Subject: New gantry glue dispensing machine

Hello,

We supply machines to electronics factories. Many of them still pour two-part epoxy or silicone into housings by hand. We want a floor-standing gantry machine that meters, mixes and dispenses it onto parts laid out on a table. We expect to sell 120 a year.

The nozzle must cover 700 x 700 mm and lift 100 mm, at 350 mm/s across the table and 180 mm/s up and down. It should return to the same point within 0.1 mm. The lift must carry 8 kg at the nozzle, for other tools later. Fixtures and parts weigh up to 60 kg, spread over the table, and together stand up to 80 mm high. We need 1 to 10 ml/s, mixing ratios from 1:1 to 10:1 by volume, resin of up to 2 Pa s, and at least 8 litres of each component on board.

The space is 1,650 mm wide and 1,500 mm deep, under an extraction hood at 1,500 mm. The machine may weigh 350 kg. There is 230 V single phase, with 1,200 W for us, and air at 0.5 to 0.7 MPa.

It runs two shifts, among solvent and aggressive hardener. If a tank leaks, the glue must stay inside the machine and away from the electrics. If power or air fails, or someone hits the stop, the head must not drop and the glue must not run. When mixed glue sets, we want to throw away a cheap part, not strip the machine.

It should cost us under €8,000 to build. Our shop has the usual machining, sheet metal, welding and assembly, and some 3D printers. Suppliers nearby do casting, forging, extrusion, grinding, gear cutting, tube bending, plastics, rubber, springs, circuit boards and coating.

Regards,
Product management

## Design

**What has to move, and how hard**

I estimate 24.5 kg for the whole moving gantry, 6 kg for carriage and head, and 2.2 kg for the head alone. The 8 kg tool comes on top. At 2 m/s² an axis reaches 350 mm/s in 31 mm, which suits a pouring path. The drag figures below are allowances.

| Drive | Needs | Gives |
|---|---|---|
| Y | 32.5 x 2 + 20 = 85 N | 2π x 1.8 N m / 0.1 m = 113 N |
| X | 14 x 2 + 15 = 43 N | 2π x 1.2 / 0.1 = 75 N |
| Z | 10.2 x (9.81 + 2) + 10 = 130 N | 2π x 0.3 x 0.9 / 0.01 = 170 N |

**Keeping weight and glue off the axes**

| Choice | Alternative | Why it loses |
|---|---|---|
| Fixed table, moving gantry | Moving table under a fixed bridge | A 700 table with 700 of travel sweeps 1,400 of the 1,500 depth; 60 kg of load alone needs 120 N |
| Tanks and pumps in a side cabinet | Tanks on the carriage | 16 litres of glue, about 16 kg, would ride on every move |
| Gear pumps | Pressure tanks with timed valves | The ratio would drift with viscosity |
| Screw for Z | Belt for Z | A 0.55 N m motor on a 20-tooth pulley holds 35 N; the load is 100 N |
| One Y motor for both sides | Two servo drives | A second motor and amplifier, against the cost aim |

The cabinet is bolted to the base's right side, so four feet level everything. Even at 150 kg, its moment about the right feet is 150 x 185 mm, against 150 x 530 mm from the base.

**One motor, two sides, nothing across the table**

Driving one side only would rack the gantry by about 44 N m with the carriage at the far end. Each side therefore has an HTD 5M belt, 15 wide. At the rear both belts turn down below the table, where a double-shaft stepper turns both pulleys through two 15 mm shafts. Half the running torque twists a shaft by 900 x 440 / (79,300 x 4,970) = 0.001 rad, or 0.016 mm at the belt. Each shaft has two self-aligning bearings, and Oldham couplings take up its offset from the motor. The belt clamps shift 3 each way, to square the gantry.

Open-loop steppers drive all three axes and both pumps. This saves encoders; the price is that a lost step goes unseen, on an axis until the next homing and on a pump for good. That stays open: a slipped pump spoils the ratio, so before release the pump motors need encoders, and the axes a homing check after each part.

**A bridge that doesn't sag or twist**

The beam is a closed 6063 extrusion, 120 high and 940 long. Its top and bottom flanges alone give about 2.7 million mm⁴, so 14 kg at mid-span bends it by 137 x 940³ / (48 x 69,000 x 2.7 million) = 0.013 mm. The section is closed because the nozzle hangs 159 ahead of the rails' face and twists it. The 120 beams use 113 m of extrusion a year.

The 12 mm uprights sway by about 0.012 mm under the carriage's 28 N. Profile guides of size 20 carry the gantry and size 15 the carriage. The Y rails' steel beds are fixed to the welded frame, then both are milled in one set-up, so welding distortion doesn't reach the rails.

**Holding the head when the power goes**

The 8 x 10 ball screw would run back under load: 100 N x 0.01 / 2π = 0.16 N m. The motor's spring-applied brake holds 0.5 N m. The nut carries the weight, so with the tool the nozzle's 65 mm lever from the screw puts about 100 x 65 / 44 = 148 N on each miniature block at rest.

**From tank to nozzle**

At 2 MPa the 12 cc resin pump needs 2 x 12 / 2π = 3.8 N m. That is too much for a 2 N m stepper, so a 5:1 gearbox gives it 5 N m. A bypass valve opens at 2 MPa and returns the glue to the pump's inlet.

The hose through the chains has a bore of 10 and loses 0.3 MPa at 10 ml/s. A bore of 5 would lose sixteen times that, 4.8 MPa. Only the last 0.55 m, which flexes with the head, has a bore of 5: 128 x 2 x 0.55 x 10⁻⁵ / (π x 0.005⁴) = 0.7 MPa. A convoluted PTFE liner takes the chains' bends, where a plain one would kink.

Air opens each valve rod and a spring shuts it. At 0.5 MPa a 20 mm piston gives 157 N, against 60 N of spring, 20 N of friction and 57 N of glue. A 16 mm piston gives 100 N and fails. As it shuts, the rod travels 1 mm past its seal and sucks back 28 mm³, to hold back the drip.

Resin and hardener first meet in a throw-away tube. A 100 W servo at 3,000 rpm turns the rotor in it, which hangs on a hook and comes off by hand.

**Tanks that may leak, electrics that may not get wet**

Each tank holds about 10 litres to the brim. At the relief setting of 0.2 MPa the shell sees 0.2 x 101 / 2 = 10 MPa. The lid pushes with 0.2 x π x 104.5² = 6.9 kN, or 1.7 kN on each M8 swing bolt. The eye nuts sit in recesses, so they can't slip off under pressure.

A tight partition parts the pumps from the electrics. The deck's edge, the console's foot and the two upright seams between the cabinet's shells are welded tight too: glue from a leaking lid would seep through stitched seams, and the bund would run out at the rear one. Behind the partition the cabinet is a bund of 317 x 972 x 42 mm = 12.9 litres, less what the solvent pot and the bars under pumps and valves displace. Leads cross above its rim.

Straight on the floor, the pump motors would stand 20 mm up and the air switch 2, and a full tank's 10 litres stand over 32 mm deep. Bars 35 high therefore lift the pumps with their motors, and bars 45 high the solenoid valves with the air switch, so that the lowest flange is 43 up, above the rim. This leaves 40 of suction hose between its tails. The resin tank hangs over the hardener pump's motor, so each pump bracket folds back over its motor as a drip cover.

**How the pieces are made at 120 a year**

| Pieces | Material | Process, and what it asks |
|---|---|---|
| Frame | S235 tube 50 x 50 x 4 | Sawn, welded; threads drilled in a jig afterwards |
| Cabinet, covers, trays | Mostly DC01 sheet | Laser-cut and bent; no form tools |
| Table skin, console plate | 304 | Laser-cut and bent; resists solvent |
| Carriages, uprights, bearing housings | 6061-T6 | Milled, mostly in two set-ups; paired bearing seats bored together |
| Beam, beam cover, Z channel, fixture bars | 6063-T6 | Extruded, sawn, drilled; beam and channel also milled where they locate other pieces |
| Valve body, cylinder block | 6061-T6 | Milled, hard anodised |
| Valve rods, mixer shaft | 304 | Turned, polished for the seals |
| Valve seats | PTFE | Turned |
| Cross shafts, X pulley shaft | C45 | Turned, blackened |
| Tanks; funnels | 304 | Rolled and welded; spun |
| Rail end caps | ABS | Injection moulded, 480 a year; 2.1 walls, 0.55° draft |

Guides, belts, ball screw, motors, pumps, seals, cable chains and controls are bought, except the lid gaskets and the output board.

**Cables and the stop**

Two cable chains carry the hoses, air tubes and leads to the head; free arches give Z its slack. The stop button works a two-channel safety relay. This cuts the drives, and the output board's supply, so that the brake falls in and the valves shut. Only the start button resets it.

**Assembly and service**

Weld, mill and coat the frame, then fit the table, Y axis, gantry, Z unit, head and cabinet; chains and most covers come last. On the X pulley shaft the front bearing goes on first, then the housing, and the rear bearing is pressed on both rings at once, so no pressing force passes through the balls. In service, two screws from the front free the valve with its mixer.

**Check against the brief**

| Target | Verdict |
|---|---|
| 700 x 700 x 100 mm | Met: from home, Y runs from -690 to 10, X from -34 to 666 and Z from -100 to 0 |
| 350 and 180 mm/s, 8 kg | Met by calculation, at 2 m/s² |
| Return within 0.1 mm | To be tested |
| 60 kg on the table | Met at 200 N on each of three bars: even all 589 N at the middle of one cross member gives 589 x 1,010 / (4 x 10,460) = 14 MPa, against 235 |
| Parts 80 mm high | Met: 105 from bars to raised nozzle |
| 1 to 10 ml/s, 1:1 to 10:1 | Top end not shown: it takes 50 rpm or less, but valve and mixing tube must lose under 1 MPa, which is to be worked out and tested at 2 Pa s; low end to be tested: the hardener pump turns at 0.9 rpm |
| 8 litres each | Met: about 10 to the brim; 8 reach the upper float of the level switch |
| 1,650 x 1,500 x 1,500 mm | Met without the guard: about 1,472 x 1,325 x 1,320, with hose loop, without mains cord; to be checked with the guard |
| 350 kg | About 300 kg without the guard, estimated; to be weighed with it |
| 230 V, 1,200 W | Met: (480 + 60 + 300 at servo peak) / 0.85 = 990 W |
| Air 0.5 to 0.7 MPa | Met, with 20 N to spare on the valves at 0.5 |
| Leak contained, electrics dry | Partly missed. The bund holds one full tank that leaks below the deck, if the sealant on the screws below the rim holds; a leak at the lid runs onto the open deck and off its edge, perhaps down the wall to the fan's slots, or through the air hoses' grommet onto the solenoid valves. A leak below the deck leaves the control electrics dry, and stands below the pump motors, solenoid valves and air switch. The deck needs a rim and a drain into the bund clear of motors and valves, and the valves and air switch need a drip cover. Still to be worked out are the rim's way past the Y chain's tray, which runs out over the deck's rear edge, and the way of tubes and leads out of the cover |
| No drop, no flow | Met at rest: the brake holds 0.5 N m against 0.16, and each valve's spring still pushes 40 N when shut, against 20 N of friction. How far the head sinks before the brake bites is to be worked out from its delay; drips from the open mixing tube to be tested |
| Only a cheap part lost | Missed if glue sets unflushed, and the flush is to be tested: the shaft's hook, its seal and the valve body's face round them also touch mixed glue, and must be flushed through the solvent cock before it sets. The hook must become a replaceable tip, and a throw-away insert with the seal in it must cover the face and line the ends of the glue's outlets, into which the rods can suck mixed glue |
| Two shifts, solvent and hardener | Seal life to be tested, and paint, belts, ABS caps and anodised valve body in the buyer's liquids. The hardener's brass hose elbow and relief valve must become stainless, as amines attack brass. The motors aren't explosion-proof: we must ask which solvent is used, and assess the ignition risk |
| €8,000 | Not costed: parts and hours, guard included, must be priced before release; open-loop steppers on the axes, the single Y motor and bent sheet serve it |

Trade-offs I accept: a fixture bar must slide aside before the purge lid comes out. The slider's M3 screws engage only 3.2 mm, because the blocks' threads are 4 deep. That is still over one diameter in steel, and a block's 148 N is 37 N a screw. 
What I don't accept is that the open table has no guard: the gantry can crush a hand. It needs fixed screens and an interlocked door that acts on the safety relay, locked if the gantry's run-down asks for it; they must fit the space and the hood, and a risk assessment must confirm them before sale.

I have yet to model the guard, the deck's rim and drain, the valves' drip cover, the mixer's tip and insert, the pumps' encoders and the stainless fittings. All of them hold up the release.

design.py (build123d, millimetres) builds the pieces and their assembly, and ends with product, the parts list, where each made piece names the folder of its shop programs. Part 1 of 6:

FILE: design.py
"""Gantry glue dispenser: three axes, two metering pumps and a rotary mixing head."""

import functools
import math

from build123d import *


X, Y, Z = Vector(1, 0, 0), Vector(0, 1, 0), Vector(0, 0, 1)
SIDES = (-1, 1)


def grid(xs, ys, zs):
    return [Vector(x, y, z) for x in xs for y in ys for z in zs]


def both(size, middle=0):
    return (middle - size, middle + size)


def row(first, pitch, count):
    return [first + pitch * k for k in range(count)]


def polar(radius, angle, z=0):
    return Vector(radius * math.cos(math.radians(angle)), radius * math.sin(math.radians(angle)), z)


# ---- Standards
PITCH = {3: 0.5, 4: 0.7, 5: 0.8, 6: 1, 8: 1.25, 16: 2, 22: 1.5, 24: 1.5}  # M22 and M24 are fine threads
G18, G14, G12, G34 = 9.73, 13.16, 20.96, 26.44  # pipe threads 1/8, 1/4, 1/2 and 3/4 to ISO 7-1: a taper stub seals in a parallel hole
PITCH.update({G18: 0.907, G14: 1.337, G12: 1.814, G34: 1.814})
CORE = {3: 2.5, 4: 3.3, 5: 4.2, 6: 5, 8: 6.8, 16: 14, 22: 20.5, 24: 22.5, G18: 8.8, G14: 11.8, G12: 19, G34: 24.5}
CLEAR = {3: 3.4, 4: 4.5, 5: 5.5, 6: 6.6}
CAP_HEAD = {3: 5.5, 4: 7, 5: 8.5, 6: 10}
COUNTERBORE = {3: 6, 4: 8, 5: 9.5, 6: 11}
KEY = {3: 2.5, 4: 3, 5: 4, 6: 5}
BEARINGS = {"6001": (12, 17.1, 28, 8), "1201": (12, 18.5, 32, 10), "626": (6, 10.2, 19, 6), "625": (5, 8.5, 16, 5)}  # bore, inner ring, outside, width
BEARING_FLANGE = (30.5, 1.5)  # of the F6001
PRESS, SLIP, CENTRE_D = 0.01, 0.02, 2
NEMA23_W, NEMA23_HOLES, NEMA23_PILOT, NEMA23_SHAFT, NEMA17_HOLES, NEMA17_PILOT = 57, 47.14, 38.1, 21, 31, 22
SERVO_CIRCLE, SERVO_PILOT = 46, 30
SWITCH_HOLE, GLAND_HOLE = 22.3, 16.3  # IEC 60947-5-1; M16 gland
CLINCH = {3: (4.2, 6.3, 1.5), 4: (5.4, 7.9, 2), 5: (6.4, 8.7, 2), 6: (8.7, 11, 4)}  # self-clinching nuts: hole, body, height
RIVET_HOLE, RIVET_HEAD, EARTH_STUD = 9.1, 10, 4  # M6 rivet nut with a small countersunk head; M4 self-clinching stud
# Profile guides: rail width, rail height, hole pitch, screw, counterbore depth; block width, length, height, gap under it, hole pattern, screw, depth of its thread
GUIDE_20 = dict(w=20, h=15.5, pitch=60, screw=5, sunk=8.5, block=(42, 69, 28), gap=6, holes=(32, 32), tap=5, thread=7)
GUIDE_15 = dict(w=15, h=12.5, pitch=60, screw=4, sunk=5.5, block=(34, 57, 24), gap=4.5, holes=(26, 26), tap=4, thread=6)
GUIDE_MINI = dict(w=15, h=10, pitch=40, screw=3, sunk=4.5, block=(32, 42, 16), gap=4, holes=(25, 20), tap=3, thread=4)
# HTD 5M belts on 20-tooth pulleys
TEETH, BELT_PITCH, BELT_W, BELT_T, PULLEY_R, FLANGE_R, ROLLER_R = 20, 5, 15, 1.65, 15.35, 18, 16
IDLER_W, CLAMP_TEETH = 22, 12  # a clamp holds six teeth of each belt end
CLAMP_L = CLAMP_TEETH * BELT_PITCH + 2

# ---- Base; origin on the floor, under the middle of the front face
WIDTH, DEPTH, FRAME_BOTTOM, FRAME_TOP = 1110, 1260, 85, 700
TUBE, TUBE_WALL, TUBE_R = 50, 4, 6
FRAME_DEPTH = 1190  # the last 70 are the bay of the cross shafts
LEG_X = (WIDTH - TUBE) / 2
LEG_Y = (TUBE / 2, FRAME_DEPTH - TUBE / 2)
RAIL_Z = (FRAME_BOTTOM + TUBE / 2, FRAME_TOP - TUBE / 2)
SPAN_X, SPAN_Y, SPAN_Z = WIDTH - 2 * TUBE, FRAME_DEPTH - 2 * TUBE, FRAME_TOP - FRAME_BOTTOM - 2 * TUBE
FOOT_PLATE_T, FOOT_D = 8, 50
PANEL_T, PANEL_GAP, PANEL_LIFT, PANEL_RETURN = 1.2, 2, 5, 15
PULL_X, PULL_Z, PULL_L, PULL_W = 292, 574, 94, 38
PULL_CUT = (PULL_L - 6, PULL_W - 6)
CATCH_X, CATCH_Y, PEG_Y = both(400), 25, 9
SIDE_LAP, SIDE_SCREWS_Y = 37, (-480, 0, 480)
PILLARS_X, PILLAR_L = (-440, -200, 200, 440), 65
CABINET_BOLTS_Y, FRAME_EARTH = (290, 785, 1110), Vector(LEG_X, 330, FRAME_BOTTOM + TUBE)

# ---- Table
TABLE_W, TABLE_FRONT, TABLE_TOP, SKIN_T = 980, 5, 725, 2
BACKING_T, BEARER_W, BEARER_H, BEARER_SCREW_Z = 8, 30, 15, 10  # a key reaches the skin's screws over the rail beds
BEARERS_Y = (35, 335, 680, 1025, 1165)
BACKING_SCREWS_X = (-450, -150, 150, 450)
SLOTS_Y, SLOT_L, SLOT_W = (44, 1025), 930, 7
LID_AT, LID_L, LID_W = (325, 138), 270, 104
BARS_X, BAR_W, BAR_H, BAR_Y, BAR_SUNK = (-355, -46, 354), 20, 30, (26, 1045), 7.5

# ---- Y axis; origin on the bed, under the rail's middle, at the front face
Y_TRAVEL, Y_HOME = 700, 10
BED_W, BED_T, BED_Y = 44, 6, (4, 1186)
BED_TOP = FRAME_TOP + BED_T
LAND_H, LAND_Y, Y_SEAT_X = 2, (100, 1050), (-10.5, 10)  # the rail's seat is milled between two lands, and the right one is its datum edge
BED_SCREWS = grid(both(16), row(125, 150, 7), [0])
HOUSING_W, HOUSING_TOP, COVER_T, COVER_LIP = 50, 72, 1.5, 20
CAP_L, CAP_R, CAP_WALL, CAP_ROOF, CAP_DRAFT = 70, 40, 2.1, 3, 0.55
CAP_SCREW_X, CAP_SCREW_Y, CHEEK_H = 15, 52, 66
Y_RAIL_MID, Y_RAIL_L, Y_RAIL_HOLES = 620, 1060, 18
Y_RAIL_SCREWS = grid([0], row(110, GUIDE_20["pitch"], Y_RAIL_HOLES), [0])
GANTRY_Y, Y_BLOCKS, Y_CARRIAGE_L, Y_CARRIAGE_H = 1040, both(43), 160, 20
IDLER_Y, IDLER_Z, SHAFT_Z = (42, DEPTH - 42), 50, 600
BELT_FLOOR = IDLER_Z - PULLEY_R - BELT_T
ROLLER_AT = (IDLER_Y[1] - PULLEY_R - BELT_T - ROLLER_R, BELT_FLOOR - ROLLER_R)
FORK_BASE, REAR_FOOT = 14, 7
FORK_SCREWS = grid(both(15), [73], [0])
REAR_SCREWS = grid(both(15), [1160], [0])
Y_BUFFER_L, STOP_SIZE = 30, (10, 40, 45)  # the buffers meet the carriage end on, 10 beyond its travel
Y_BUFFERS = grid([-15.5], (GANTRY_Y + Y_HOME - Y_TRAVEL - Y_CARRIAGE_L / 2 - 10 - Y_BUFFER_L, GANTRY_Y + Y_HOME + Y_CARRIAGE_L / 2 + 10 + Y_BUFFER_L), [38])
STOP_SCREWS = grid([Y_BUFFERS[0].X], both(7, Y_BUFFERS[0].Y - 27), [0])
Y_SENSOR = Vector(-16, 1110, 0)  # the rear block's steel covers its nose, 0.5 away, 2.5 before the end of travel
CLAMP_SCREWS, CLAMP_SHIFT = grid(both(14), both(15), [0]), 3  # the clamps shift by over half a tooth each way, to square the gantry
BEARING_PLATE_T, BEARING_SCREWS = 12, [(y, z) for y in (-63, -43) for z in both(12)]
Y_MOTOR_L, SHAFT_ENDS, SHAFT_D, SHAFT_SEAT = 112, (87, 541), 15, 12
Y_BRACKET_T, Y_BRACKET_SCREWS = 4, grid((78, 104), both(10, LEG_Y[1]), [FRAME_TOP - TUBE])
INNER_BEARING, FLANGE_HOLES, SHAFT_BRACKET_T = 130, both(26.5), 5  # two-bolt flange bearings KFL002 carry the shafts' inner ends
SHAFT_BRACKETS_X, SHAFT_BRACKET_SCREWS = (-INNER_BEARING, INNER_BEARING - SHAFT_BRACKET_T), grid((22, 48), both(10, LEG_Y[1]), [FRAME_TOP - TUBE])

# ---- Gantry; origin in the middle of the beam's rail face
BEAM_AT = Vector(0, 995, 1023)
BEAM_L, BEAM_H, BEAM_D, UPRIGHT_T = 940, 120, 45, 12
UPRIGHT_X = BEAM_L / 2 + UPRIGHT_T
UPRIGHT_OUTLINE = [(-30, -293), (108, -293), (108, -267), (60, -60, 20), (60, -50), (50, -40, 7), (50, 60), (-43, 60), (-43, -60), (-30, -60, 7)]
UPRIGHT_SCREWS, UPRIGHT_DOWELS = (-50, 0, 50), both(25)
BEAM_PORTS = [(y, z) for y in (12, 36) for z in both(51)]
TROUGH_W, TROUGH_D, X_BELT_Y = 40, 6, -5
X_SEAT_D, X_SEAT_Z = 1.5, (-7.5, 8)  # each rail's seat is milled into the beam's face, and the rail lies on its lower edge
X_TRAVEL, X_HOME, HEAD_X = 700, 34, -316
X_RAILS_Z, X_RAIL_L, X_RAIL_HOLES, X_BLOCKS = both(38), 930, 16, both(60)
X_RAIL_SCREWS = grid(row(-450, GUIDE_15["pitch"], X_RAIL_HOLES), [0], X_RAILS_Z)
X_IDLER, X_MOTOR, X_MOTOR_L, X_PLATE_Y = -450, 535, 76, (15, 25)
X_BEARINGS, X_COUPLING, X_MOTOR_Y = (7.5, 23.5), 48.5, 70  # along the pulley's shaft
X_BUFFER_L, X_BUFFER_AT, X_SENSOR = 25, (-30, 30), Vector(365, TROUGH_D, 0)
X_LEAD, LEAD_HOLE = X_SENSOR + X * 35, 9
X_PLATE_SCREWS_Z = both(25)
FRONT_COVER_H, FRONT_COVER_Y, FRONT_COVER_SCREWS_Z = 100, (-47, -43), both(20)
X_CARRIAGE_Y, WING_W, WING_Z = (-24, -36, -51), 82, (52, 64)
JAW_SCREWS, JAW_PLATE_SCREWS = grid(both(10), [0], [-3]), grid(both(18), [-19], [0])
END_HOUSING_X, END_HOUSING_Y, END_HOUSING_Z, END_HOUSING_R, END_HOUSING_WALL = 597, (-45, 152), (-62, 56), 30, 1.5
END_HOUSING_SCREWS_Z = both(20)
X_TRAY_X, X_TRAY_SCREWS = (-465, 330), grid(row(-430, 240, 4), [BEAM_D], [-22])
CHAIN_BRACKET_SCREWS = grid([UPRIGHT_X], (20, 44), [-88])

# ---- Cable chains
CHAIN_W, CHAIN_H, CHAIN_PITCH, CHAIN_LUG, LUG_SCREWS = 50, 28, 38, 25, both(14)
Y_CHAIN_X, Y_CHAIN_BEND, Y_CHAIN_Z, Y_CHAIN_ENDS = 585, 1185, (715.5, 941), (450, 1145)
X_CHAIN_Y, X_CHAIN_BEND, X_CHAIN_Z, X_CHAIN_ENDS = 1091, -418, (995, 1145), (300, -336)
CHAIN_ARM_T = 4

# ---- Z unit; origin on the ball screw, at the channel's lower end
Z_AT = Vector(HEAD_X, 901, 925)
Z_TRAVEL, Z_LEAD = 100, 10
CHANNEL_W, CHANNEL_L, CHANNEL_Y, CHANNEL_WALL = 56, 204, (43, 35, -13), 3
WING_SCREWS_X, WING_SCREWS_Z = both(16), both(58)
CHANNEL_PORTS, CHANNEL_DOWELS = [(x, 39) for x in both(16)], [(x, 39) for x in both(23)]
Z_RAIL_MID, Z_RAIL_L, Z_RAIL_HOLES = 97, 190, 5
Z_RAIL_SCREWS = grid([0], [CHANNEL_Y[1]], row(17, GUIDE_MINI["pitch"], Z_RAIL_HOLES))
SLIDER_Z, Z_BLOCKS, SLIDER_Y = 147, both(22), (19, 12.2, -17)
SLIDER_TOP, NUT_SCREWS_X = SLIDER_Z + 47, both(12.5)
HEAD_BLOCK_H, END_PLATE_T, Z_MOTOR_L, Z_BRAKE_L = 48, 8, 48, 22
Z_BEARINGS, Z_COUPLING, TOWER_W = (CHANNEL_L + 3, CHANNEL_L + 9), CHANNEL_L + 32, 44
Z_SENSOR, SENSOR_PAD_T = Vector(CHANNEL_W / 2 - CHANNEL_WALL, 25, 175), 3  # its pad brings it within 0.5 of the upper block's side
Z_LEAD_AT, PAD_SCREWS = Z_SENSOR - Z * 35, both(16)
ARM_SCREWS = grid(both(16), [CHANNEL_Y[0]], [178])

# ---- Mixing head; origin where the nozzle's axis crosses the valve rods' plane
HEAD_AT = Vector(HEAD_X, 836, 1025)
PLATE_Y, PLATE_W, PLATE_TIP_W, PLATE_Z = (40, 48), 64, 48, (-142, -32, 94)
PLATE_SLOTS_X, PLATE_SLOT_Z, SPARE_HOLES = both(16), (-135, -83), grid(both(20), [PLATE_Y[0]], (-42, -54))
VALVE_W, VALVE_Z, VALVE_FRONT, CYLINDER_FRONT, CAP_FRONT = 56, (-19, 15), -30, -62, -74
VALVE_FLANGE_Y, VALVE_FLANGE_TOP = 31, 35
PLATE_SCREWS, VALVE_SCREWS = grid(both(20), [PLATE_Y[0]], (14, 80)), grid(both(24), [VALVE_FLANGE_Y], [29])
VALVE_DOWELS, CYLINDER_DOWELS = grid(both(18), [PLATE_Y[0]], [-10]), grid([0], [VALVE_FRONT], (-14, 10))
RODS_X, ROD_D, PISTON_D, PISTON_Y, STROKE = both(12.5), 6, 20, (-61, -54), 6
ROD_SEAL, SHUT_SEAL, SHAFT_SEAL, LIP = (12, 3), (10, 2.5), (10, 3), 0.5  # outside and width of each lip seal, and its lip behind its open side
SEAT_END, SEAT_PORT, INLET_Y, CHAMBER_D, CHAMBER_END = -5, -14, -19, 7.5, 4.5
OUTLET_R, MIX_FLOOR, WEEP_AT = 7.3, -9, (-17, -3.5)
CAP_GROOVE, CAP_GROOVE_D = (10.1, 12.1), 1.15  # for a 21 x 1.5 O-ring: squeezed 23%, filled to 77%
TIE_SCREWS = grid(both(24), [CAP_FRONT], (-15, 11))
AIR_PORTS = grid(RODS_X, [CAP_FRONT + 6], [VALVE_Z[1]])
MIXER_W, MIXER_FOOT, MIXER_TOP, SERVO_L = 40, 6, 73, 117
MIXER_PILOT_L, MIXER_RECESS = 2, 2.5  # the pilot only centres the housing, which seats on its foot
MIXER_SCREWS = grid(both(24), both(13), [VALVE_Z[1]])
SERVO_SCREWS = [polar(SERVO_CIRCLE / 2, a, MIXER_TOP) for a in (45, 225)]
MIXER_BEARINGS, MIXER_COUPLING, MIXER_SHAFT_Z = (20, 26), 48, (-20.5, 47)
HOOK_W, HOOK_Z, HOOK_BAR = 2.5, (-14, -17), 2.2  # the slot goes in at the first level and down to the second
NUT_BOTTOM, NOZZLE_TIP = -41, -165  # the clear spout ends 23 under the plate, and comes down to 5 over the bars

# ---- Cabinet; origin on the floor, under the middle of its front face
CABINET_W, SHEET_T, DECK_T, SEAM = 320, 1.5, 3, 30
CABINET_AT = Vector((WIDTH + CABINET_W) / 2, 0, 0)
INSIDE, CABINET_FLOOR = CABINET_W / 2 - SHEET_T, FRAME_BOTTOM + DECK_T
DOOR_X, DOOR_Z, DOOR_GAP, DOOR_PULL = (-104, 130), (148, 618), 1.6, (-65, 377)
HINGE_AT, DOOR_CATCH_Z = (120, 8), 520
PARTITION_Y, PLATE_FACE, ELECTRICS_W, ELECTRICS_Z = 215, 202.5, 290, (178, 665)
ELECTRICS_T = 4
ELECTRICS_SCREWS = [(-90, 188), (66, 188), (-90, 503), (120, 503)]
ACCESS_Y, ACCESS_Z = (260, 1130), (130, 650)
ACCESS_SCREWS = [(y, z) for y in (275, 695, 1115) for z in (ACCESS_Z[0] - 12, ACCESS_Z[1] + 12)]
FAN_AT, FAN_HOLES = (110, 400), 71.5
ISOLATOR_AT, ISOLATOR_SIZE, ISOLATOR_HOLES, CORD_AT = (100, 490), (46, 55), 36, (175, 490)  # the main switch and the cord's gland, in the right wall
VENTS_X, VENTS_Z, VENT_SIZE = row(-120, 12, 14), (190, 620), (70, 5)  # the wet bay airs through its back, over the bund and under the deck
CONSOLE_W, CONSOLE_FRONT, CONSOLE_EDGE, CONSOLE_TOP, SLOPE = 310, 5, 731, 874, 45
SLOPE_PLANE = Plane((0, CONSOLE_FRONT, CONSOLE_EDGE), x_dir=X, z_dir=(-Y).rotate(Axis.X, SLOPE - 90))
CONSOLE_KNEE = CONSOLE_FRONT + (CONSOLE_TOP - CONSOLE_EDGE) / math.tan(math.radians(SLOPE))
SCREEN_AT, SCREEN_SIZE, SCREEN_CUT, GLASS_SIZE = (-31, 96), (180, 150), (168, 134), (130, 78)
BUTTONS_U, BUTTONS_V = 113, row(42, 54, 3)
STRIP_SCREWS, LUG_SCREWS_AT = [(u, 12) for u in (-146, 0, 146)], [(u, 173) for u in both(146)]
STOP_AT, BUZZER_AT = (111, 170), (-125, 183)
HOLDER_Y, HOLDER_Z, HOLDER_LIP, HOLDER_SCREWS = (54, 196), (615, 705), 46, [(y, 690) for y in (80, 170)]
PENDANT_X, PENDANT_Y, PENDANT_Z, PENDANT_BACK = (178, 196), (60, 190), (658, 783), 13.5
Y_TRAY_Y, Y_TRAY_SCREWS_Y = (415, DEPTH), (798, 1146)
DIN_Z, DRIVERS_X, DRIVERS_Z, AMPLIFIER_X = (575, 440), row(-108, 38, 5), 270, 102
DIN_RAILS, DIN_STOPS = ((-140, 140), (-140, 30)), ((-134, -88, 4, 127), (-133, 25.5))
EARTH_BAR, FLOOR_EARTH, DOOR_EARTH, CONSOLE_EARTH = (60, 503), (60, 165), (10, 230), (0, 195)
BOARD_AT, BOARD_SIZE, BOARD_HOLES, BOARD_T = (85, 440), (90, 60), (82, 52), 1.6
MANIFOLD_AT, POT_AT, REGULATORS_X, REGULATOR_Z, GLAND_AT = (100, 790), (20, 1045), (40, -65), 450, (88, 250)
WALL_HOLE, DECK_HOLE, PENDANT_LEAD = (300, 400), (120, 782), (120, 735)
# Each lead crosses the partition in a sealing grommet of its own, above the bund's rim: level, hole, lead, places
PLC_LEADS, BOARD_LEADS, AMPLIFIER_LEADS, EARTH_LEAD = row(-121, 16, 8), row(68, 12, 4), both(8, AMPLIFIER_X), 134
ENTRIES = {"Signal": (150, 9, 3, [*PLC_LEADS, *BOARD_LEADS, EARTH_LEAD]), "Power": (168, 12, 6, [*DRIVERS_X, *AMPLIFIER_LEADS])}

# ---- Tanks; origin on the deck, on the tank's axis
TANKS = [(10, 635), (10, 930)]
TANK_R, TANK_WALL, TANK_Z, FLANGE_OUT, FLANGE_T, BOTTOM_T = 102, 2, (-210, 98), 108, 10, 6
LID_Z, LID_T, BOLT_R, BOLT_ANGLES, PIVOT_Z = 109.7, 8, 114, (45, 135, 225, 315), 78
LID_TOP, NUT_RECESS = LID_Z + LID_T, 1.5  # an eye nut can't slip off its ear before it has let the pressure out
GASKET_R, GASKET_T, GROOVE_R, GROOVE_D = (98.5, 104.5), 6, (97.7, 105.3), 3.3
SOCKET_D, SOCKET_L = 26.4, 17  # DIN 2986 half coupling Rp1/2
COLLAR_SCREWS = [polar(119, a) for a in (0, 120, 240)]
FILL_AT, LEVEL_AT = Vector(61, -38, LID_TOP), Vector(55, 0, TANK_Z[0] - BOTTOM_T)
RELIEF_AT, RELIEF_TURN = (Vector(-12, 66, LID_TOP), Vector(-14, 55, LID_TOP)), (-35, 0)
COCK_AT, AIR_AT, GAUGE_AT = Vector(26, 80, LID_TOP), Vector(-52, -62, LID_TOP), Vector(-24, -72, LID_TOP)
FILL_VALVE_H, NECK_D, NECK_H, FUNNEL_D, FUNNEL_RIM, FUNNEL_CONE, FUNNEL_H = 103, 30, 29, 108, 118, 42, 118
PUMP_Z, PUMP_FACE, PUMP_GAP, PUMP_BRACKET_T, PUMP_HOLES = 48, -25, 106, 5, 32
PUMP_FEET = grid(both(28), both(25, PUMP_FACE - PUMP_BRACKET_T - PUMP_GAP / 2), [0])
PUMP_SIDE, PUMP_TOP = 27.5, 36  # the faces of the delivery and the inlet
PUMP_RISE, MANIFOLD_RISE = 35, 45  # bars lift motors, valves and air switch above the bund's rim


# ======== Features
CUT = Mode.SUBTRACT
FEATURES = []


def piece(build):
    """Builds a piece once, and keeps its holes and threads with it."""
    @functools.cache
    @functools.wraps(build)
    def make(*sizes):
        FEATURES.clear()
        shape = build(*sizes)
        make.features[sizes] = list(FEATURES)
        return shape
    make.features = {}
    return make


def block(x, y, z, mode=Mode.ADD):
    """A box between pairs of coordinates."""
    with Locations(tuple(sum(pair) / 2 for pair in (x, y, z))):
        Box(*(abs(pair[1] - pair[0]) for pair in (x, y, z)), mode=mode)


def rods(points, along, d, length, mode=Mode.ADD):
    with Locations(*(Plane(at, z_dir=along) for at in points)):
        Cylinder(d / 2, length, align=(Align.CENTER, Align.CENTER, Align.MIN), mode=mode)


def outline(points):
    """A closed sketch through (a, b) or (a, b, corner radius)."""
    with BuildSketch() as sketch:
        add(Face(Wire.make_polygon([p[:2] for p in points])))
        for p in points:
            if len(p) == 3:
                fillet(sketch.vertices().sort_by_distance((p[0], p[1], 0))[0], p[2])
    return sketch.sketch


def rectangle(a, b, r=0):
    return outline([(u, v, r) if r else (u, v) for u, v in ((a[0], b[0]), (a[1], b[0]), (a[1], b[1]), (a[0], b[1]))])


def slots(centres, length, width, angle=0):
    with BuildSketch() as sketch:
        with Locations(*centres):
            SlotOverall(length, width, rotation=angle)
    return sketch.sketch


def prism(sketch, along, span, mode=Mode.ADD):
    """Extrudes a sketch in (y, z), (x, z) or (x, y) along X, Y or Z, between two coordinates."""
    plane = Plane.YZ if along == X else Plane.XZ if along == Y else Plane.XY
    extrude(Pos(along * min(span)) * (plane * sketch), abs(span[1] - span[0]), dir=along, mode=mode)


def turned(profile, mode=Mode.ADD, at=Location()):
    """Revolves (radius, z) about Z."""
    revolve(at * (Plane.XZ * outline(profile)), Axis.Z.located(at), mode=mode)


def bent(path, t, r=None):
    """The section of sheet t thick that lies left of the path, bent to the inside radius r."""
    r, path = r or t, [Vector(*p) for p in path]
    ways = [(b - a).normalized() for a, b in zip(path, path[1:])]
    near, far = [], []
    for k, p in enumerate(path):
        a, b = ways[max(k - 1, 0)], ways[min(k, len(ways) - 1)]
        q, turn = p + Z.cross(a + b) * (t / (1 + a.dot(b))), a.cross(b).Z
        radii = () if abs(turn) < 1e-9 else (r + t, r) if turn > 0 else (r, r + t)
        near.append((p.X, p.Y, *radii[:1]))
        far.append((q.X, q.Y, *radii[1:]))
    return outline(near + far[::-1])


def pan(w, h, depth, t, side_depth=None):
    """A sheet on z = 0 with four flanges bent up, and open corners."""
    side_depth = side_depth or depth
    prism(bent([(-w / 2, side_depth), (-w / 2, 0), (w / 2, 0), (w / 2, side_depth)], t), Y, both(h / 2 - 2 * t))
    prism(bent([(-h / 2, depth), (-h / 2, 0), (h / 2, 0), (h / 2, depth)], t), X, both(w / 2 - 2 * t))


def cut_holes(points, along, profile):
    cutter = Solid.revolve(Face(Wire.make_polygon([(r, 0, z) for r, z in profile])), 360, Axis.Z)
    with Locations(*(Plane(at, z_dir=along) for at in points)):
        add(cutter, mode=CUT)


def drill_point(d):
    return d / 2 / math.tan(math.radians(59))


def holes(points, along, d, depth, end="through", counterbore=None, countersink=None, fit=False):
    """Holes that end "through", in the drill's "point" or "flat"; fit: reamed or bored."""
    points = [Vector(at) for at in points]
    mouth = [(d / 2, 0)]
    if counterbore:
        mouth = [(counterbore[0] / 2, 0), (counterbore[0] / 2, counterbore[1]), (d / 2, counterbore[1])]
    if countersink:
        mouth = [(countersink / 2, 0), (d / 2, (countersink - d) / 2)]
    cut_holes(points, along, [(0, 0), *mouth, (d / 2, depth), (0, depth + (drill_point(d) if end == "point" else 0))])
    FEATURES.extend(dict(at=at, along=along, d=d, depth=depth, end=end, counterbore=counterbore, countersink=countersink, fit=fit) for at in points)


def clearance(points, along, size, depth, sunk=0, countersunk=False):
    """Through holes for screws; sunk: the depth of a counterbore."""
    holes(points, along, CLEAR[size], depth, counterbore=(COUNTERBORE[size], sunk) if sunk else None, countersink=2.24 * size if countersunk else None)


def taps(points, along, size, thread, end="through", depth=None):
    """Tapped holes, at the major diameter as far as the thread goes."""
    points, core = [Vector(at) for at in points], CORE[size]
    depth = depth or (thread if end == "through" else thread + math.ceil(2 * PITCH[size]))
    rest = [(core / 2, thread), (core / 2, depth)] if depth > thread else []
    cut_holes(points, along, [(0, 0), (size / 2, 0), (size / 2, thread), *rest, (0, depth + (drill_point(core) if end == "point" else 0))])
    FEATURES.extend(dict(at=at, along=along, d=core, depth=depth, end=end, tap=size, thread=thread) for at in points)


def dowel_holes(points, along, d, depth, end="point", pressed=False):
    holes(points, along, d - PRESS if pressed else d + SLIP, depth, end, countersink=d + 0.6, fit=True)


def centre_hole(z, inward):
    turned([(0, z), (CENTRE_D / 2, z), (0, z + inward * CENTRE_D / 2 / math.tan(math.radians(30)))], CUT)


def male_thread(at, along, size, length):
    FEATURES.append(dict(at=Vector(at), along=along, tap=size, thread=length, male=True))


def stud(at, along, size, length):
    rods([at], along, size, length)
    male_thread(at, along, size, length)


def hexagon(across, span, mode=Mode.ADD):
    prism(outline([tuple(polar(across / math.sqrt(3), a))[:2] for a in range(0, 360, 60)]), Z, span, mode)


def moved(points, by):
    return [p + Vector(by) for p in points]


def guide_holes(guide, blocks):
    """(across, along) of the screw holes of ball blocks at these places along a rail."""
    return [(a, b) for a in both(guide["holes"][0] / 2) for middle in blocks for b in both(guide["holes"][1] / 2, middle)]


# ======== Base
def tube(length, along):
    prism(rectangle(both(TUBE / 2), both(TUBE / 2), TUBE_R), along, both(length / 2))
    prism(rectangle(both(TUBE / 2 - TUBE_WALL), both(TUBE / 2 - TUBE_WALL), TUBE_R - TUBE_WALL), along, both(length / 2), CUT)


def tube_taps(points, face, size):
    """Threads in the wall of a tube that looks toward face."""
    taps(moved(points, face * (TUBE / 2)), -face, size, TUBE_WALL)


def rivet_holes(points, face):
    holes(moved(points, face * (TUBE / 2)), -face, RIVET_HOLE, TUBE_WALL, countersink=RIVET_HEAD)


@piece
def make_front_leg():
    with BuildPart() as part:
        tube(FRAME_TOP - FRAME_BOTTOM, Z)
    return part.part


@piece
def make_rear_leg(side):
    with BuildPart() as part:
        tube(FRAME_TOP - FRAME_BOTTOM, Z)
        rivet_holes([Vector(0, IDLER_Y[1] + y - LEG_Y[1], SHAFT_Z + z - (FRAME_TOP + FRAME_BOTTOM) / 2) for y, z in BEARING_SCREWS], -side * X)
    return part.part


@piece
def make_cross_member():
    with BuildPart() as part:
        tube(SPAN_X, X)
    return part.part


@piece
def make_front_rail(upper):
    with BuildPart() as part:
        tube(SPAN_X, X)
        tube_taps(grid(CATCH_X, [(CATCH_Y if upper else PEG_Y) - LEG_Y[0]], [0]), -Z if upper else Z, 4)
    return part.part


HANGER_SCREWS = Y_BRACKET_SCREWS + [p + X * x for x in SHAFT_BRACKETS_X for p in SHAFT_BRACKET_SCREWS]


@piece
def make_rear_rail(upper):
    with BuildPart() as part:
        tube(SPAN_X, X)
        tube_taps(grid(PILLARS_X, [0], [0]), Y, 4)
        if upper:
            rivet_holes([Vector(p.X, p.Y - LEG_Y[1], 0) for p in HANGER_SCREWS], -Z)
    return part.part


@piece
def make_side_rail(side, upper):
    with BuildPart() as part:
        tube(SPAN_Y, Y)
        if upper:
            tube_taps(moved(BED_SCREWS, -Y * (FRAME_DEPTH / 2)), Z, 4)
        if side < 0:
            tube_taps(grid([0], SIDE_SCREWS_Y, [0]), -X, 4)
        else:
            rivet_holes(grid([0], [y - FRAME_DEPTH / 2 for y in CABINET_BOLTS_Y], [0]), X)
        if side > 0 and not upper:
            tube_taps([Vector(0, FRAME_EARTH.Y - FRAME_DEPTH / 2, 0)], Z, 4)
    return part.part


@piece
def make_bearer():
    half = TABLE_W / 2 - SKIN_T
    with BuildPart() as part:
        block(both(half), both(BEARER_W / 2), (0, BEARER_H))
        taps(grid(BACKING_SCREWS_X, [0], [BEARER_H]), -Z, 5, BEARER_H)
        for side in SIDES:
            taps([(side * half, 0, BEARER_SCREW_Z)], -side * X, 4, 10, "point")
    return part.part


@piece
def make_foot_plate(outboard):
    """On the right it reaches out under the cabinet."""
    with BuildPart() as part:
        prism(rectangle((-TUBE / 2 - 10, TUBE / 2 + outboard), both(TUBE / 2), 3), Z, (-FOOT_PLATE_T, 0))
        taps([(0, 0, 0)], -Z, 16, FOOT_PLATE_T)
    return part.part


@piece
def make_floor_pan():
    with BuildPart() as part:
        pan(SPAN_X, SPAN_Y, 20, SHEET_T)
    return part.part


FRONT_PANEL_H = SPAN_Z - PANEL_LIFT


@piece
def make_front_panel():
    """It stands over two pegs and leans on two magnets."""
    with BuildPart() as part:
        pan(SPAN_X - 2 * PANEL_GAP, FRONT_PANEL_H, PANEL_RETURN + 3, PANEL_T)
        level = FRAME_BOTTOM + TUBE + FRONT_PANEL_H / 2 - PULL_Z
        for x in both(PULL_X):
            block(both(PULL_CUT[0] / 2, x), both(PULL_CUT[1] / 2, level), (0, PANEL_T), CUT)
        holes(grid(CATCH_X, [FRONT_PANEL_H / 2], [PEG_Y]), -Y, 8, PANEL_T)
    return part.part


@piece
def make_side_panel():
    with BuildPart() as part:
        prism(rectangle(both(SPAN_Y / 2 + SIDE_LAP), both(SPAN_Z / 2 + SIDE_LAP), 5), Z, (0, PANEL_T))
        clearance(grid(SIDE_SCREWS_Y, both((SPAN_Z + TUBE) / 2), [0]), Z, 4, PANEL_T)
    return part.part


REAR_COVER_H = FRAME_TOP - FRAME_BOTTOM - 2


@piece
def make_rear_cover():
    with BuildPart() as part:
        pan(WIDTH, REAR_COVER_H, PILLAR_L + 1, PANEL_T)
        for side in SIDES:  # the belts come down through these notches
            block((side * (LEG_X - 15), side * WIDTH), both(PANEL_T, REAR_COVER_H / 2), (18, DEPTH), CUT)
        clearance(grid(PILLARS_X, both((RAIL_Z[1] - RAIL_Z[0]) / 2), [0]), Z, 4, PANEL_T)
    return part.part


# ======== Table; origin on its top, over the front face
BACKING_SCREWS = grid(BACKING_SCREWS_X, [BEARERS_Y[k] for k in (1, 2, 4)], [-SKIN_T])
SKIN_SCREW_Z = FRAME_TOP + BEARER_SCREW_Z - TABLE_TOP


@piece
def make_table_backing():
    span = (-SKIN_T - BACKING_T, -SKIN_T)
    with BuildPart() as part:
        prism(rectangle(both(TABLE_W / 2 - 5), (TABLE_FRONT + 5, DEPTH - 5), 5), Z, span)
        prism(slots([(0, y) for y in SLOTS_Y], SLOT_L + 12, 12), Z, span, CUT)
        prism(slots([LID_AT], LID_L - 20, LID_W - 20), Z, span, CUT)
        clearance(BACKING_SCREWS, -Z, 5, BACKING_T, countersunk=True)
    return part.part


@piece
def make_table_skin():
    half, edge = TABLE_W / 2, FRAME_TOP + 0.5 - TABLE_TOP
    with BuildPart() as part:
        prism(bent([(half, edge), (half, 0), (-half, 0), (-half, edge)], SKIN_T), Y, (TABLE_FRONT + 2 * SKIN_T, DEPTH - 2 * SKIN_T))
        prism(bent([(DEPTH, edge), (DEPTH, 0), (TABLE_FRONT, 0), (TABLE_FRONT, edge)], SKIN_T), X, both(half - 2 * SKIN_T))
        block(both(half), (TABLE_FRONT, TABLE_FRONT + SKIN_T), (edge, -2 * SKIN_T - 1))
        prism(slots([(0, y) for y in SLOTS_Y], SLOT_L, SLOT_W), Z, (-SKIN_T, 0), CUT)
        prism(slots([LID_AT], LID_L, LID_W), Z, (-SKIN_T, 0), CUT)
        for side in SIDES:
            clearance(grid([side * half], BEARERS_Y, [SKIN_SCREW_Z]), -side * X, 4, SKIN_T)
    return part.part


@piece
def make_purge_lid():
    """It is pushed up from under the table, once the bar over it is slid aside."""
    with BuildPart() as part:
        prism(slots([(0, 0)], LID_L - 1.5, LID_W - 1.5), Z, (-SKIN_T, 0))
    return part.part


T_SLOT = [(3.1, 0), (3.1, 1.8), (5.5, 1.8), (5.5, 3.5), (3.6, 6)]  # half of a slot 6: across, depth


def bar_section():
    slot = [(-a, d) for a, d in T_SLOT] + T_SLOT[::-1]
    half = [(-BAR_W / 2, 0, 1), *slot, (BAR_W / 2, 0, 1), *((BAR_W / 2 - d, BAR_H / 2 + a) for a, d in slot)]
    return half + [(-p[0], BAR_H - p[1], *p[2:]) for p in half]


@piece
def make_fixture_bar():
    with BuildPart() as part:
        prism(outline(bar_section()), Y, BAR_Y)
        holes(grid([0], SLOTS_Y, [BAR_H]), -Z, CLEAR[5], BAR_H, counterbore=(9, BAR_SUNK))
    return part.part


# ======== Y axis
CHEEKS = (IDLER_W / 2, BED_W / 2)


@piece
def make_rail_bed():
    """Screwed down and stitched to the frame; both beds are then milled in one set-up, so that their seats are level and parallel."""
    with BuildPart() as part:
        block(both(BED_W / 2), BED_Y, (-BED_T, 0))
        block(both(BED_W / 2), LAND_Y, (0, LAND_H))
        block(Y_SEAT_X, LAND_Y, (0, LAND_H), CUT)
        clearance(moved(BED_SCREWS, Z * LAND_H), -Z, 4, BED_T + LAND_H)
        taps(Y_RAIL_SCREWS + FORK_SCREWS + REAR_SCREWS, -Z, 5, BED_T)
        taps(moved(STOP_SCREWS, Z * LAND_H), -Z, 4, BED_T + LAND_H)
        taps([Y_SENSOR], -Z, 3, BED_T)
    return part.part


@piece
def make_y_stop():
    (width, length, height), face = STOP_SIZE, Y_BUFFERS[0]
    with BuildPart() as part:
        block(both(width / 2, face.X), (face.Y - length, face.Y), (LAND_H, height))
        clearance(moved(STOP_SCREWS, Z * height), -Z, 4, height - LAND_H)
        taps([face], -Y, 4, 11, "point")
    return part.part


Y_BLOCK_TOP = GUIDE_20["block"][2]
Y_CARRIAGE_TOP, Y_ARM = Y_BLOCK_TOP + Y_CARRIAGE_H, UPRIGHT_X - LEG_X
Y_CARRIAGE_SCREWS = [Vector(a, b, Y_CARRIAGE_TOP) for a, b in guide_holes(GUIDE_20, Y_BLOCKS)]


@piece
def make_y_carriage():
    middle = Y_BLOCK_TOP + Y_CARRIAGE_H / 2
    with BuildPart() as part:
        block((Y_ARM, 22.5), both(Y_CARRIAGE_L / 2), (Y_BLOCK_TOP, Y_CARRIAGE_TOP))
        block(both(BELT_W / 2 + 1), both(Y_CARRIAGE_L / 2), (BELT_FLOOR, Y_CARRIAGE_TOP), CUT)
        clearance(Y_CARRIAGE_SCREWS, -Z, 5, Y_CARRIAGE_H, sunk=5.5)
        taps(moved(CLAMP_SCREWS, Z * Y_CARRIAGE_TOP), -Z, 4, 10, "point")
        taps(grid([Y_ARM], UPRIGHT_SCREWS, [middle]), X, 6, 16, "point")
        dowel_holes(grid([Y_ARM], UPRIGHT_DOWELS, [middle]), X, 5, 10, pressed=True)
    return part.part


def tooth_grooves(count):
    """Grooves for the teeth of the belt's two ends, as a sketch in (along, depth)."""
    with BuildSketch() as sketch:
        with GridLocations(BELT_PITCH, 1, count, 1):
            Rectangle(3.2, 2 * 2.2)
    return sketch.sketch


@piece
def make_belt_clamp():
    face = BELT_FLOOR + BELT_T + 0.05
    with BuildPart() as part:
        block(both(19), both(CLAMP_L / 2), (Y_CARRIAGE_TOP, Y_CARRIAGE_TOP + 5))
        block(both(BELT_W / 2 + 0.5), both(CLAMP_L / 2), (face, Y_CARRIAGE_TOP))
        prism(Pos(0, face) * tooth_grooves(CLAMP_TEETH), X, both(19), CUT)
        prism(slots([(p.X, p.Y) for p in CLAMP_SCREWS], CLEAR[4] + 2 * CLAMP_SHIFT, CLEAR[4], 90), Z, (Y_CARRIAGE_TOP, Y_CARRIAGE_TOP + 5), CUT)
    return part.part


def idler_seats(centres):
    """An M6 screw through one cheek clamps each idler's sleeve against the other."""
    clearance([(CHEEKS[1], y, z) for y, z in centres], -X, 6, CHEEKS[1] - CHEEKS[0], sunk=6.5)
    taps([(-CHEEKS[0], y, z) for y, z in centres], -X, 6, CHEEKS[1] - CHEEKS[0])


FORK_Y, JACK_Z = (31, 60, 86), 7


@piece
def make_front_fork():
    with BuildPart() as part:
        block(both(CHEEKS[1]), FORK_Y[::2], (0, FORK_BASE))
        block(both(CHEEKS[1]), FORK_Y[:2], (FORK_BASE, CHEEK_H))
        block(both(CHEEKS[0]), FORK_Y[:2], (FORK_BASE, CHEEK_H), CUT)
        prism(slots([(p.X, p.Y) for p in FORK_SCREWS], 12, CLEAR[5], 90), Z, (0, FORK_BASE), CUT)
        idler_seats([(IDLER_Y[0], IDLER_Z)])
        taps(grid(both(CAP_SCREW_X), [CAP_SCREW_Y], [CHEEK_H]), -Z, 3, 7, "point")
        holes([(0, FORK_Y[0], JACK_Z)], Y, CLEAR[5], 40, "point")
        taps([(0, FORK_Y[2], JACK_Z)], -Y, 5, 15)
    return part.part


@piece
def make_rear_block():
    cheek_y = (Y_BUFFERS[1].Y, DEPTH - FORK_Y[0])
    with BuildPart() as part:
        block(both(CHEEKS[1]), cheek_y, (0, CHEEK_H))
        prism(rectangle(both(CHEEKS[0]), (cheek_y[0] - 1, DEPTH)), Z, (REAR_FOOT, CHEEK_H), CUT)
        block(both(CHEEKS[1]), (1153, cheek_y[0]), (0, REAR_FOOT))
        prism(rectangle(both(CHEEKS[0]), (cheek_y[0] - 4, DEPTH), 9), Z, (0, REAR_FOOT), CUT)
        taps([Y_BUFFERS[1]], Y, 4, 11, "point")
        clearance(moved(REAR_SCREWS, Z * REAR_FOOT), -Z, 5, REAR_FOOT)
        idler_seats([(IDLER_Y[1], IDLER_Z), ROLLER_AT])
        taps(grid(both(CAP_SCREW_X), [DEPTH - CAP_SCREW_Y], [CHEEK_H]), -Z, 3, 7, "point")
    return part.part


TONGUE = CAP_SCREW_Y - 8


@piece
def make_rail_cover():
    half, flat = HOUSING_W / 2, HOUSING_W / 2 - 2 * COVER_T
    with BuildPart() as part:
        prism(bent([(half, -BED_T), (half, HOUSING_TOP), (-half, HOUSING_TOP), (-half, HOUSING_TOP - COVER_LIP)], COVER_T), Y, both(DEPTH / 2 - CAP_L - 0.2))
        block(both(flat), both(DEPTH / 2 - TONGUE - 0.5), (HOUSING_TOP - COVER_T, HOUSING_TOP))
        prism(slots([(x, y) for x in both(CAP_SCREW_X) for y in both(DEPTH / 2 - CAP_SCREW_Y)], 5.5, CLEAR[3], 90), Z, (HOUSING_TOP - COVER_T, HOUSING_TOP), CUT)
    return part.part


def cap_form(wall, roof):
    """The cap's outside, or with walls the room in it; its sides lean by the draft."""
    half, top = HOUSING_W / 2 - wall, HOUSING_TOP - roof
    lean = (top + BED_T) * math.tan(math.radians(CAP_DRAFT))
    with BuildPart(mode=Mode.PRIVATE) as form:
        prism(outline([(wall, -BED_T), (CAP_L, -BED_T), (CAP_L - lean, top), (wall + lean, top, CAP_R - wall)]), X, both(half))
        prism(outline([(-half, -BED_T), (half, -BED_T), (half - lean, top), (lean - half, top)]), Y, (0, CAP_L), Mode.INTERSECT)
        fillet([e for e in form.edges() if abs(e.center().X) > half - 1 and e.center().Z > 0 and e.center().Y < CAP_L - 2], 2.8 - wall)
    return form.part


@piece
def make_end_cap():
    screws = grid(both(CAP_SCREW_X), [CAP_SCREW_Y], [HOUSING_TOP])
    with BuildPart() as part:
        add(cap_form(0, 0))
        add(cap_form(CAP_WALL, CAP_ROOF), mode=CUT)
        block(both(HOUSING_W / 2 - 2 * COVER_T + 0.3), (TONGUE, CAP_L), (HOUSING_TOP - COVER_T, HOUSING_TOP), CUT)
        rods(moved(screws, -Z * CAP_ROOF), -Z, 7, HOUSING_TOP - CAP_ROOF - CHEEK_H)
        fillet([e for e in part.edges().filter_by(GeomType.CIRCLE) if abs(e.radius - 3.5) < 0.01 and e.center().Z > CHEEK_H + 1], 0.6)
        clearance(screws, -Z, 3, HOUSING_TOP - CHEEK_H)
    return part.part


@piece
def make_bearing_plate():  # origin on the cross shaft, at the leg's inner face
    _, _, outside, width = BEARINGS["1201"]
    with BuildPart() as part:
        prism(rectangle((-73, 22), both(22), 5), X, (-BEARING_PLATE_T, 0))
        holes([(0, 0, 0)], -X, outside - PRESS, width, "flat", countersink=outside + 1, fit=True)
        holes([(-width, 0, 0)], -X, outside - 4, BEARING_PLATE_T - width)
        clearance([(0, y, z) for y, z in BEARING_SCREWS], -X, 6, BEARING_PLATE_T)
    return part.part


SHAFT_L = SHAFT_ENDS[1] - SHAFT_ENDS[0]
SHAFT_STEPS = (17, LEG_X - TUBE / 2 - BEARINGS["1201"][3] - SHAFT_ENDS[0])
SHAFT_PROFILE = [(0, 0), (5.5, 0), (6, 0.5), (6, SHAFT_STEPS[0]), (SHAFT_D / 2, SHAFT_STEPS[0]), (SHAFT_D / 2, SHAFT_STEPS[1]), (6, SHAFT_STEPS[1]), (6, SHAFT_L - 0.5), (5.5, SHAFT_L), (0, SHAFT_L)]
SHAFT_FLATS = ((2, 14), (SHAFT_L - 31, SHAFT_L - 19))


@piece
def make_cross_shaft():
    with BuildPart() as part:
        turned(SHAFT_PROFILE)
        centre_hole(SHAFT_L, -1)
        for span in SHAFT_FLATS:
            block(both(SHAFT_D), (SHAFT_SEAT / 2 - 0.5, SHAFT_D), span, CUT)
    return part.part

NEMA23_SCREWS = [(a, b) for a in both(NEMA23_HOLES / 2) for b in both(NEMA23_HOLES / 2)]


@piece
def make_y_motor_bracket():  # origin on the cross shaft, in the middle
    face, top, rear = Y_MOTOR_L / 2, FRAME_TOP - TUBE - SHAFT_Z, FRAME_DEPTH - IDLER_Y[1]
    with BuildPart() as part:
        prism(bent([(face + 60, top), (face, top), (face, -32)], Y_BRACKET_T), Y, (rear - TUBE, 32))
        holes([(face, 0, 0)], X, NEMA23_PILOT + 0.3, Y_BRACKET_T)
        clearance([(face, a, b) for a, b in NEMA23_SCREWS], X, 4, Y_BRACKET_T)
        clearance(moved(Y_BRACKET_SCREWS, (0, -IDLER_Y[1], -SHAFT_Z)), -Z, 6, Y_BRACKET_T)
    return part.part


@piece
def make_shaft_bracket():  # origin on the cross shaft, at the bracket's left face
    top, rear = FRAME_TOP - TUBE - SHAFT_Z, FRAME_DEPTH - IDLER_Y[1]
    with BuildPart() as part:
        prism(bent([(60, top), (0, top), (0, -38)], SHAFT_BRACKET_T), Y, (rear - TUBE, 24))
        holes([(0, 0, 0)], X, SHAFT_D + 5, SHAFT_BRACKET_T)
        taps(grid([0], [0], FLANGE_HOLES), X, 6, SHAFT_BRACKET_T)
        clearance(moved(SHAFT_BRACKET_SCREWS, (0, -IDLER_Y[1], -SHAFT_Z)), -Z, 6, SHAFT_BRACKET_T)
    return part.part


# ======== Gantry
UPRIGHT_FOOT = Vector(0, GANTRY_Y, BED_TOP + Y_BLOCK_TOP + Y_CARRIAGE_H / 2) - BEAM_AT


@piece
def make_upright(side):
    inner, outer = side * BEAM_L / 2, side * UPRIGHT_X
    with BuildPart() as part:
        prism(outline(UPRIGHT_OUTLINE), X, (inner, outer))
        clearance(moved(grid([inner], UPRIGHT_SCREWS, [0]), UPRIGHT_FOOT), side * X, 6, UPRIGHT_T, sunk=6.5)
        dowel_holes(moved(grid([outer], UPRIGHT_DOWELS, [0]), UPRIGHT_FOOT), -side * X, 5, UPRIGHT_T, "through")
        clearance([(outer, y, z) for y, z in BEAM_PORTS], -side * X, 6, UPRIGHT_T, sunk=6.5)
        taps(grid([(inner + outer) / 2], [FRONT_COVER_Y[1]], FRONT_COVER_SCREWS_Z), Y, 3, 8, "point")
        taps([(inner, *X_BUFFER_AT)], side * X, 4, UPRIGHT_T)
        if side > 0:  # the belt passes to the motor
            prism(rectangle(both(11, X_BELT_Y), both(21), 4), X, (inner, outer), CUT)
            clearance(grid([inner], [sum(X_PLATE_Y) / 2], X_PLATE_SCREWS_Z), X, 5, UPRIGHT_T, sunk=5.5)
            taps(CHAIN_BRACKET_SCREWS, -X, 5, UPRIGHT_T)
    return part.part


def beam_section():
    """The outline, and the room inside; walls of 6 carry threads, and four ports take the uprights' screws."""
    top, half, face = BEAM_H / 2, TROUGH_W / 2, -X_SEAT_D
    outer = [(face, half), (face, top, 1), (BEAM_D, top, 2), (BEAM_D, -top, 2), (face, -top, 1), (face, -half), (TROUGH_D, -half), (TROUGH_D, half)]
    upper = [(TROUGH_D + 6, half + 9, 2), (6, half + 9, 1), (6, top - 14.5, 2), (17.5, top - 14.5, 2), (17.5, top - 4, 2), (30.5, top - 4, 2), (30.5, top - 14.5, 2), (BEAM_D - 4, top - 14.5, 2)]
    return outer, upper + [(p[0], -p[1], *p[2:]) for p in upper[::-1]]


@piece
def make_beam():
    outer, room = beam_section()
    with BuildPart() as part:
        prism(outline(outer), X, both(BEAM_L / 2))
        prism(outline(room), X, both(BEAM_L / 2), CUT)
        for rail in X_RAILS_Z:
            block(both(BEAM_L / 2), (-X_SEAT_D, 0), [rail + z for z in X_SEAT_Z], CUT)
        rods([(-BEAM_L / 2, y, z) for y, z in BEAM_PORTS], X, CORE[6], BEAM_L, CUT)
        for side in SIDES:
            taps([(side * BEAM_L / 2, y, z) for y, z in BEAM_PORTS], -side * X, 6, 18, "point")
        taps(X_RAIL_SCREWS, Y, 4, 6)
        taps([(X_IDLER, TROUGH_D, 0)], Y, 6, 6)
        taps([X_SENSOR], Y, 3, 6)
        holes([X_LEAD], Y, LEAD_HOLE, BEAM_D - TROUGH_D)
        taps(X_TRAY_SCREWS, -Y, 4, 4)
    return part.part


def front_cover_section():
    (front, back), top = FRONT_COVER_Y, FRONT_COVER_H / 2
    return [(back, -top), (back, top), (back - 2, top), (front, top - 12), (front, 12 - top), (back - 2, -top)]


FRONT_COVER_SCREWS = grid(both(UPRIGHT_X - UPRIGHT_T / 2), [FRONT_COVER_Y[0]], FRONT_COVER_SCREWS_Z)


@piece
def make_beam_cover():
    with BuildPart() as part:
        prism(outline(front_cover_section()), X, both(UPRIGHT_X))
        clearance(FRONT_COVER_SCREWS, Y, 3, FRONT_COVER_Y[1] - FRONT_COVER_Y[0], countersunk=True)
    return part.part


X_CARRIAGE_SCREWS = [Vector(b, X_CARRIAGE_Y[1], a + z) for z in X_RAILS_Z for a, b in guide_holes(GUIDE_15, X_BLOCKS)]


@piece
def make_x_carriage():
    """Two wings reach round the beam's cover."""
    back, front, wing = X_CARRIAGE_Y
    half, top = WING_W / 2, 57
    corner = [(88, top, 4), (half, top, 6.5), (half, WING_Z[1])]
    edge = corner + [(-p[0], *p[1:]) for p in corner[::-1]]
    with BuildPart() as part:
        prism(outline(edge + [(-p[0], -p[1], *p[2:]) for p in edge]), Y, (front, back))
        for side in SIDES:
            block(both(half), (wing, front), [side * z for z in WING_Z])
        clearance(X_CARRIAGE_SCREWS + moved(JAW_SCREWS, Y * front), Y, 4, back - front, sunk=4.5)
        taps(grid(WING_SCREWS_X, [wing], WING_SCREWS_Z), Y, 5, 14, "point")
    return part.part


JAW_TOP = PULLEY_R + BELT_T + 0.05


@piece
def make_belt_jaw():  # of steel: its foot trips the home sensor from 0.7 away
    back, face, edge = X_CARRIAGE_Y[0], PULLEY_R - 0.05, X_BELT_Y - BELT_W / 2 - 1
    with BuildPart() as part:
        prism(outline([(back, -9), (-0.2, -9), (-0.2, 6), (3, 6), (3, face), (edge, face), (edge, JAW_TOP), (back, JAW_TOP)]), X, both(CLAMP_L / 2))
        prism(Pos(0, face) * tooth_grooves(CLAMP_TEETH), Y, (edge, 3), CUT)
        prism(Pos(0, face + 1) * tooth_grooves(CLAMP_TEETH), Y, (edge, 3), CUT)
        taps(moved(JAW_SCREWS, Y * back), Y, 4, 11, "point")
        taps(moved(JAW_PLATE_SCREWS, Z * JAW_TOP), -Z, 4, 9, "point")
    return part.part


@piece
def make_jaw_plate():
    with BuildPart() as part:
        prism(rectangle(both(CLAMP_L / 2), (X_CARRIAGE_Y[0] + 0.5, 3), 2), Z, (JAW_TOP, JAW_TOP + 2.5))
        clearance(moved(JAW_PLATE_SCREWS, Z * JAW_TOP), Z, 4, 2.5)
    return part.part


@piece
def make_x_motor_plate():  # its slots tension the belt
    end, middle = END_HOUSING_X - END_HOUSING_WALL, sum(X_PLATE_Y) / 2
    with BuildPart() as part:
        prism(outline([(UPRIGHT_X, -35), (end, -35), (end, 28), (end - 7, 35), (UPRIGHT_X, 35)]), Y, X_PLATE_Y)
        prism(slots([(X_MOTOR, 0)], NEMA23_PILOT + 6.2, NEMA23_PILOT + 0.2), Y, X_PLATE_Y, CUT)
        prism(slots([(X_MOTOR + a, b) for a, b in NEMA23_SCREWS], CLEAR[4] + 6, CLEAR[4]), Y, X_PLATE_Y, CUT)
        taps(grid([UPRIGHT_X], [middle], X_PLATE_SCREWS_Z), X, 5, 11, "point")
        taps(grid([end], [middle], END_HOUSING_SCREWS_Z), -X, 4, 11, "point")
    return part.part


X_SEAT_MOUTH = BEARINGS["6001"][2] + 0.6  # the lead-in at each end of the bore
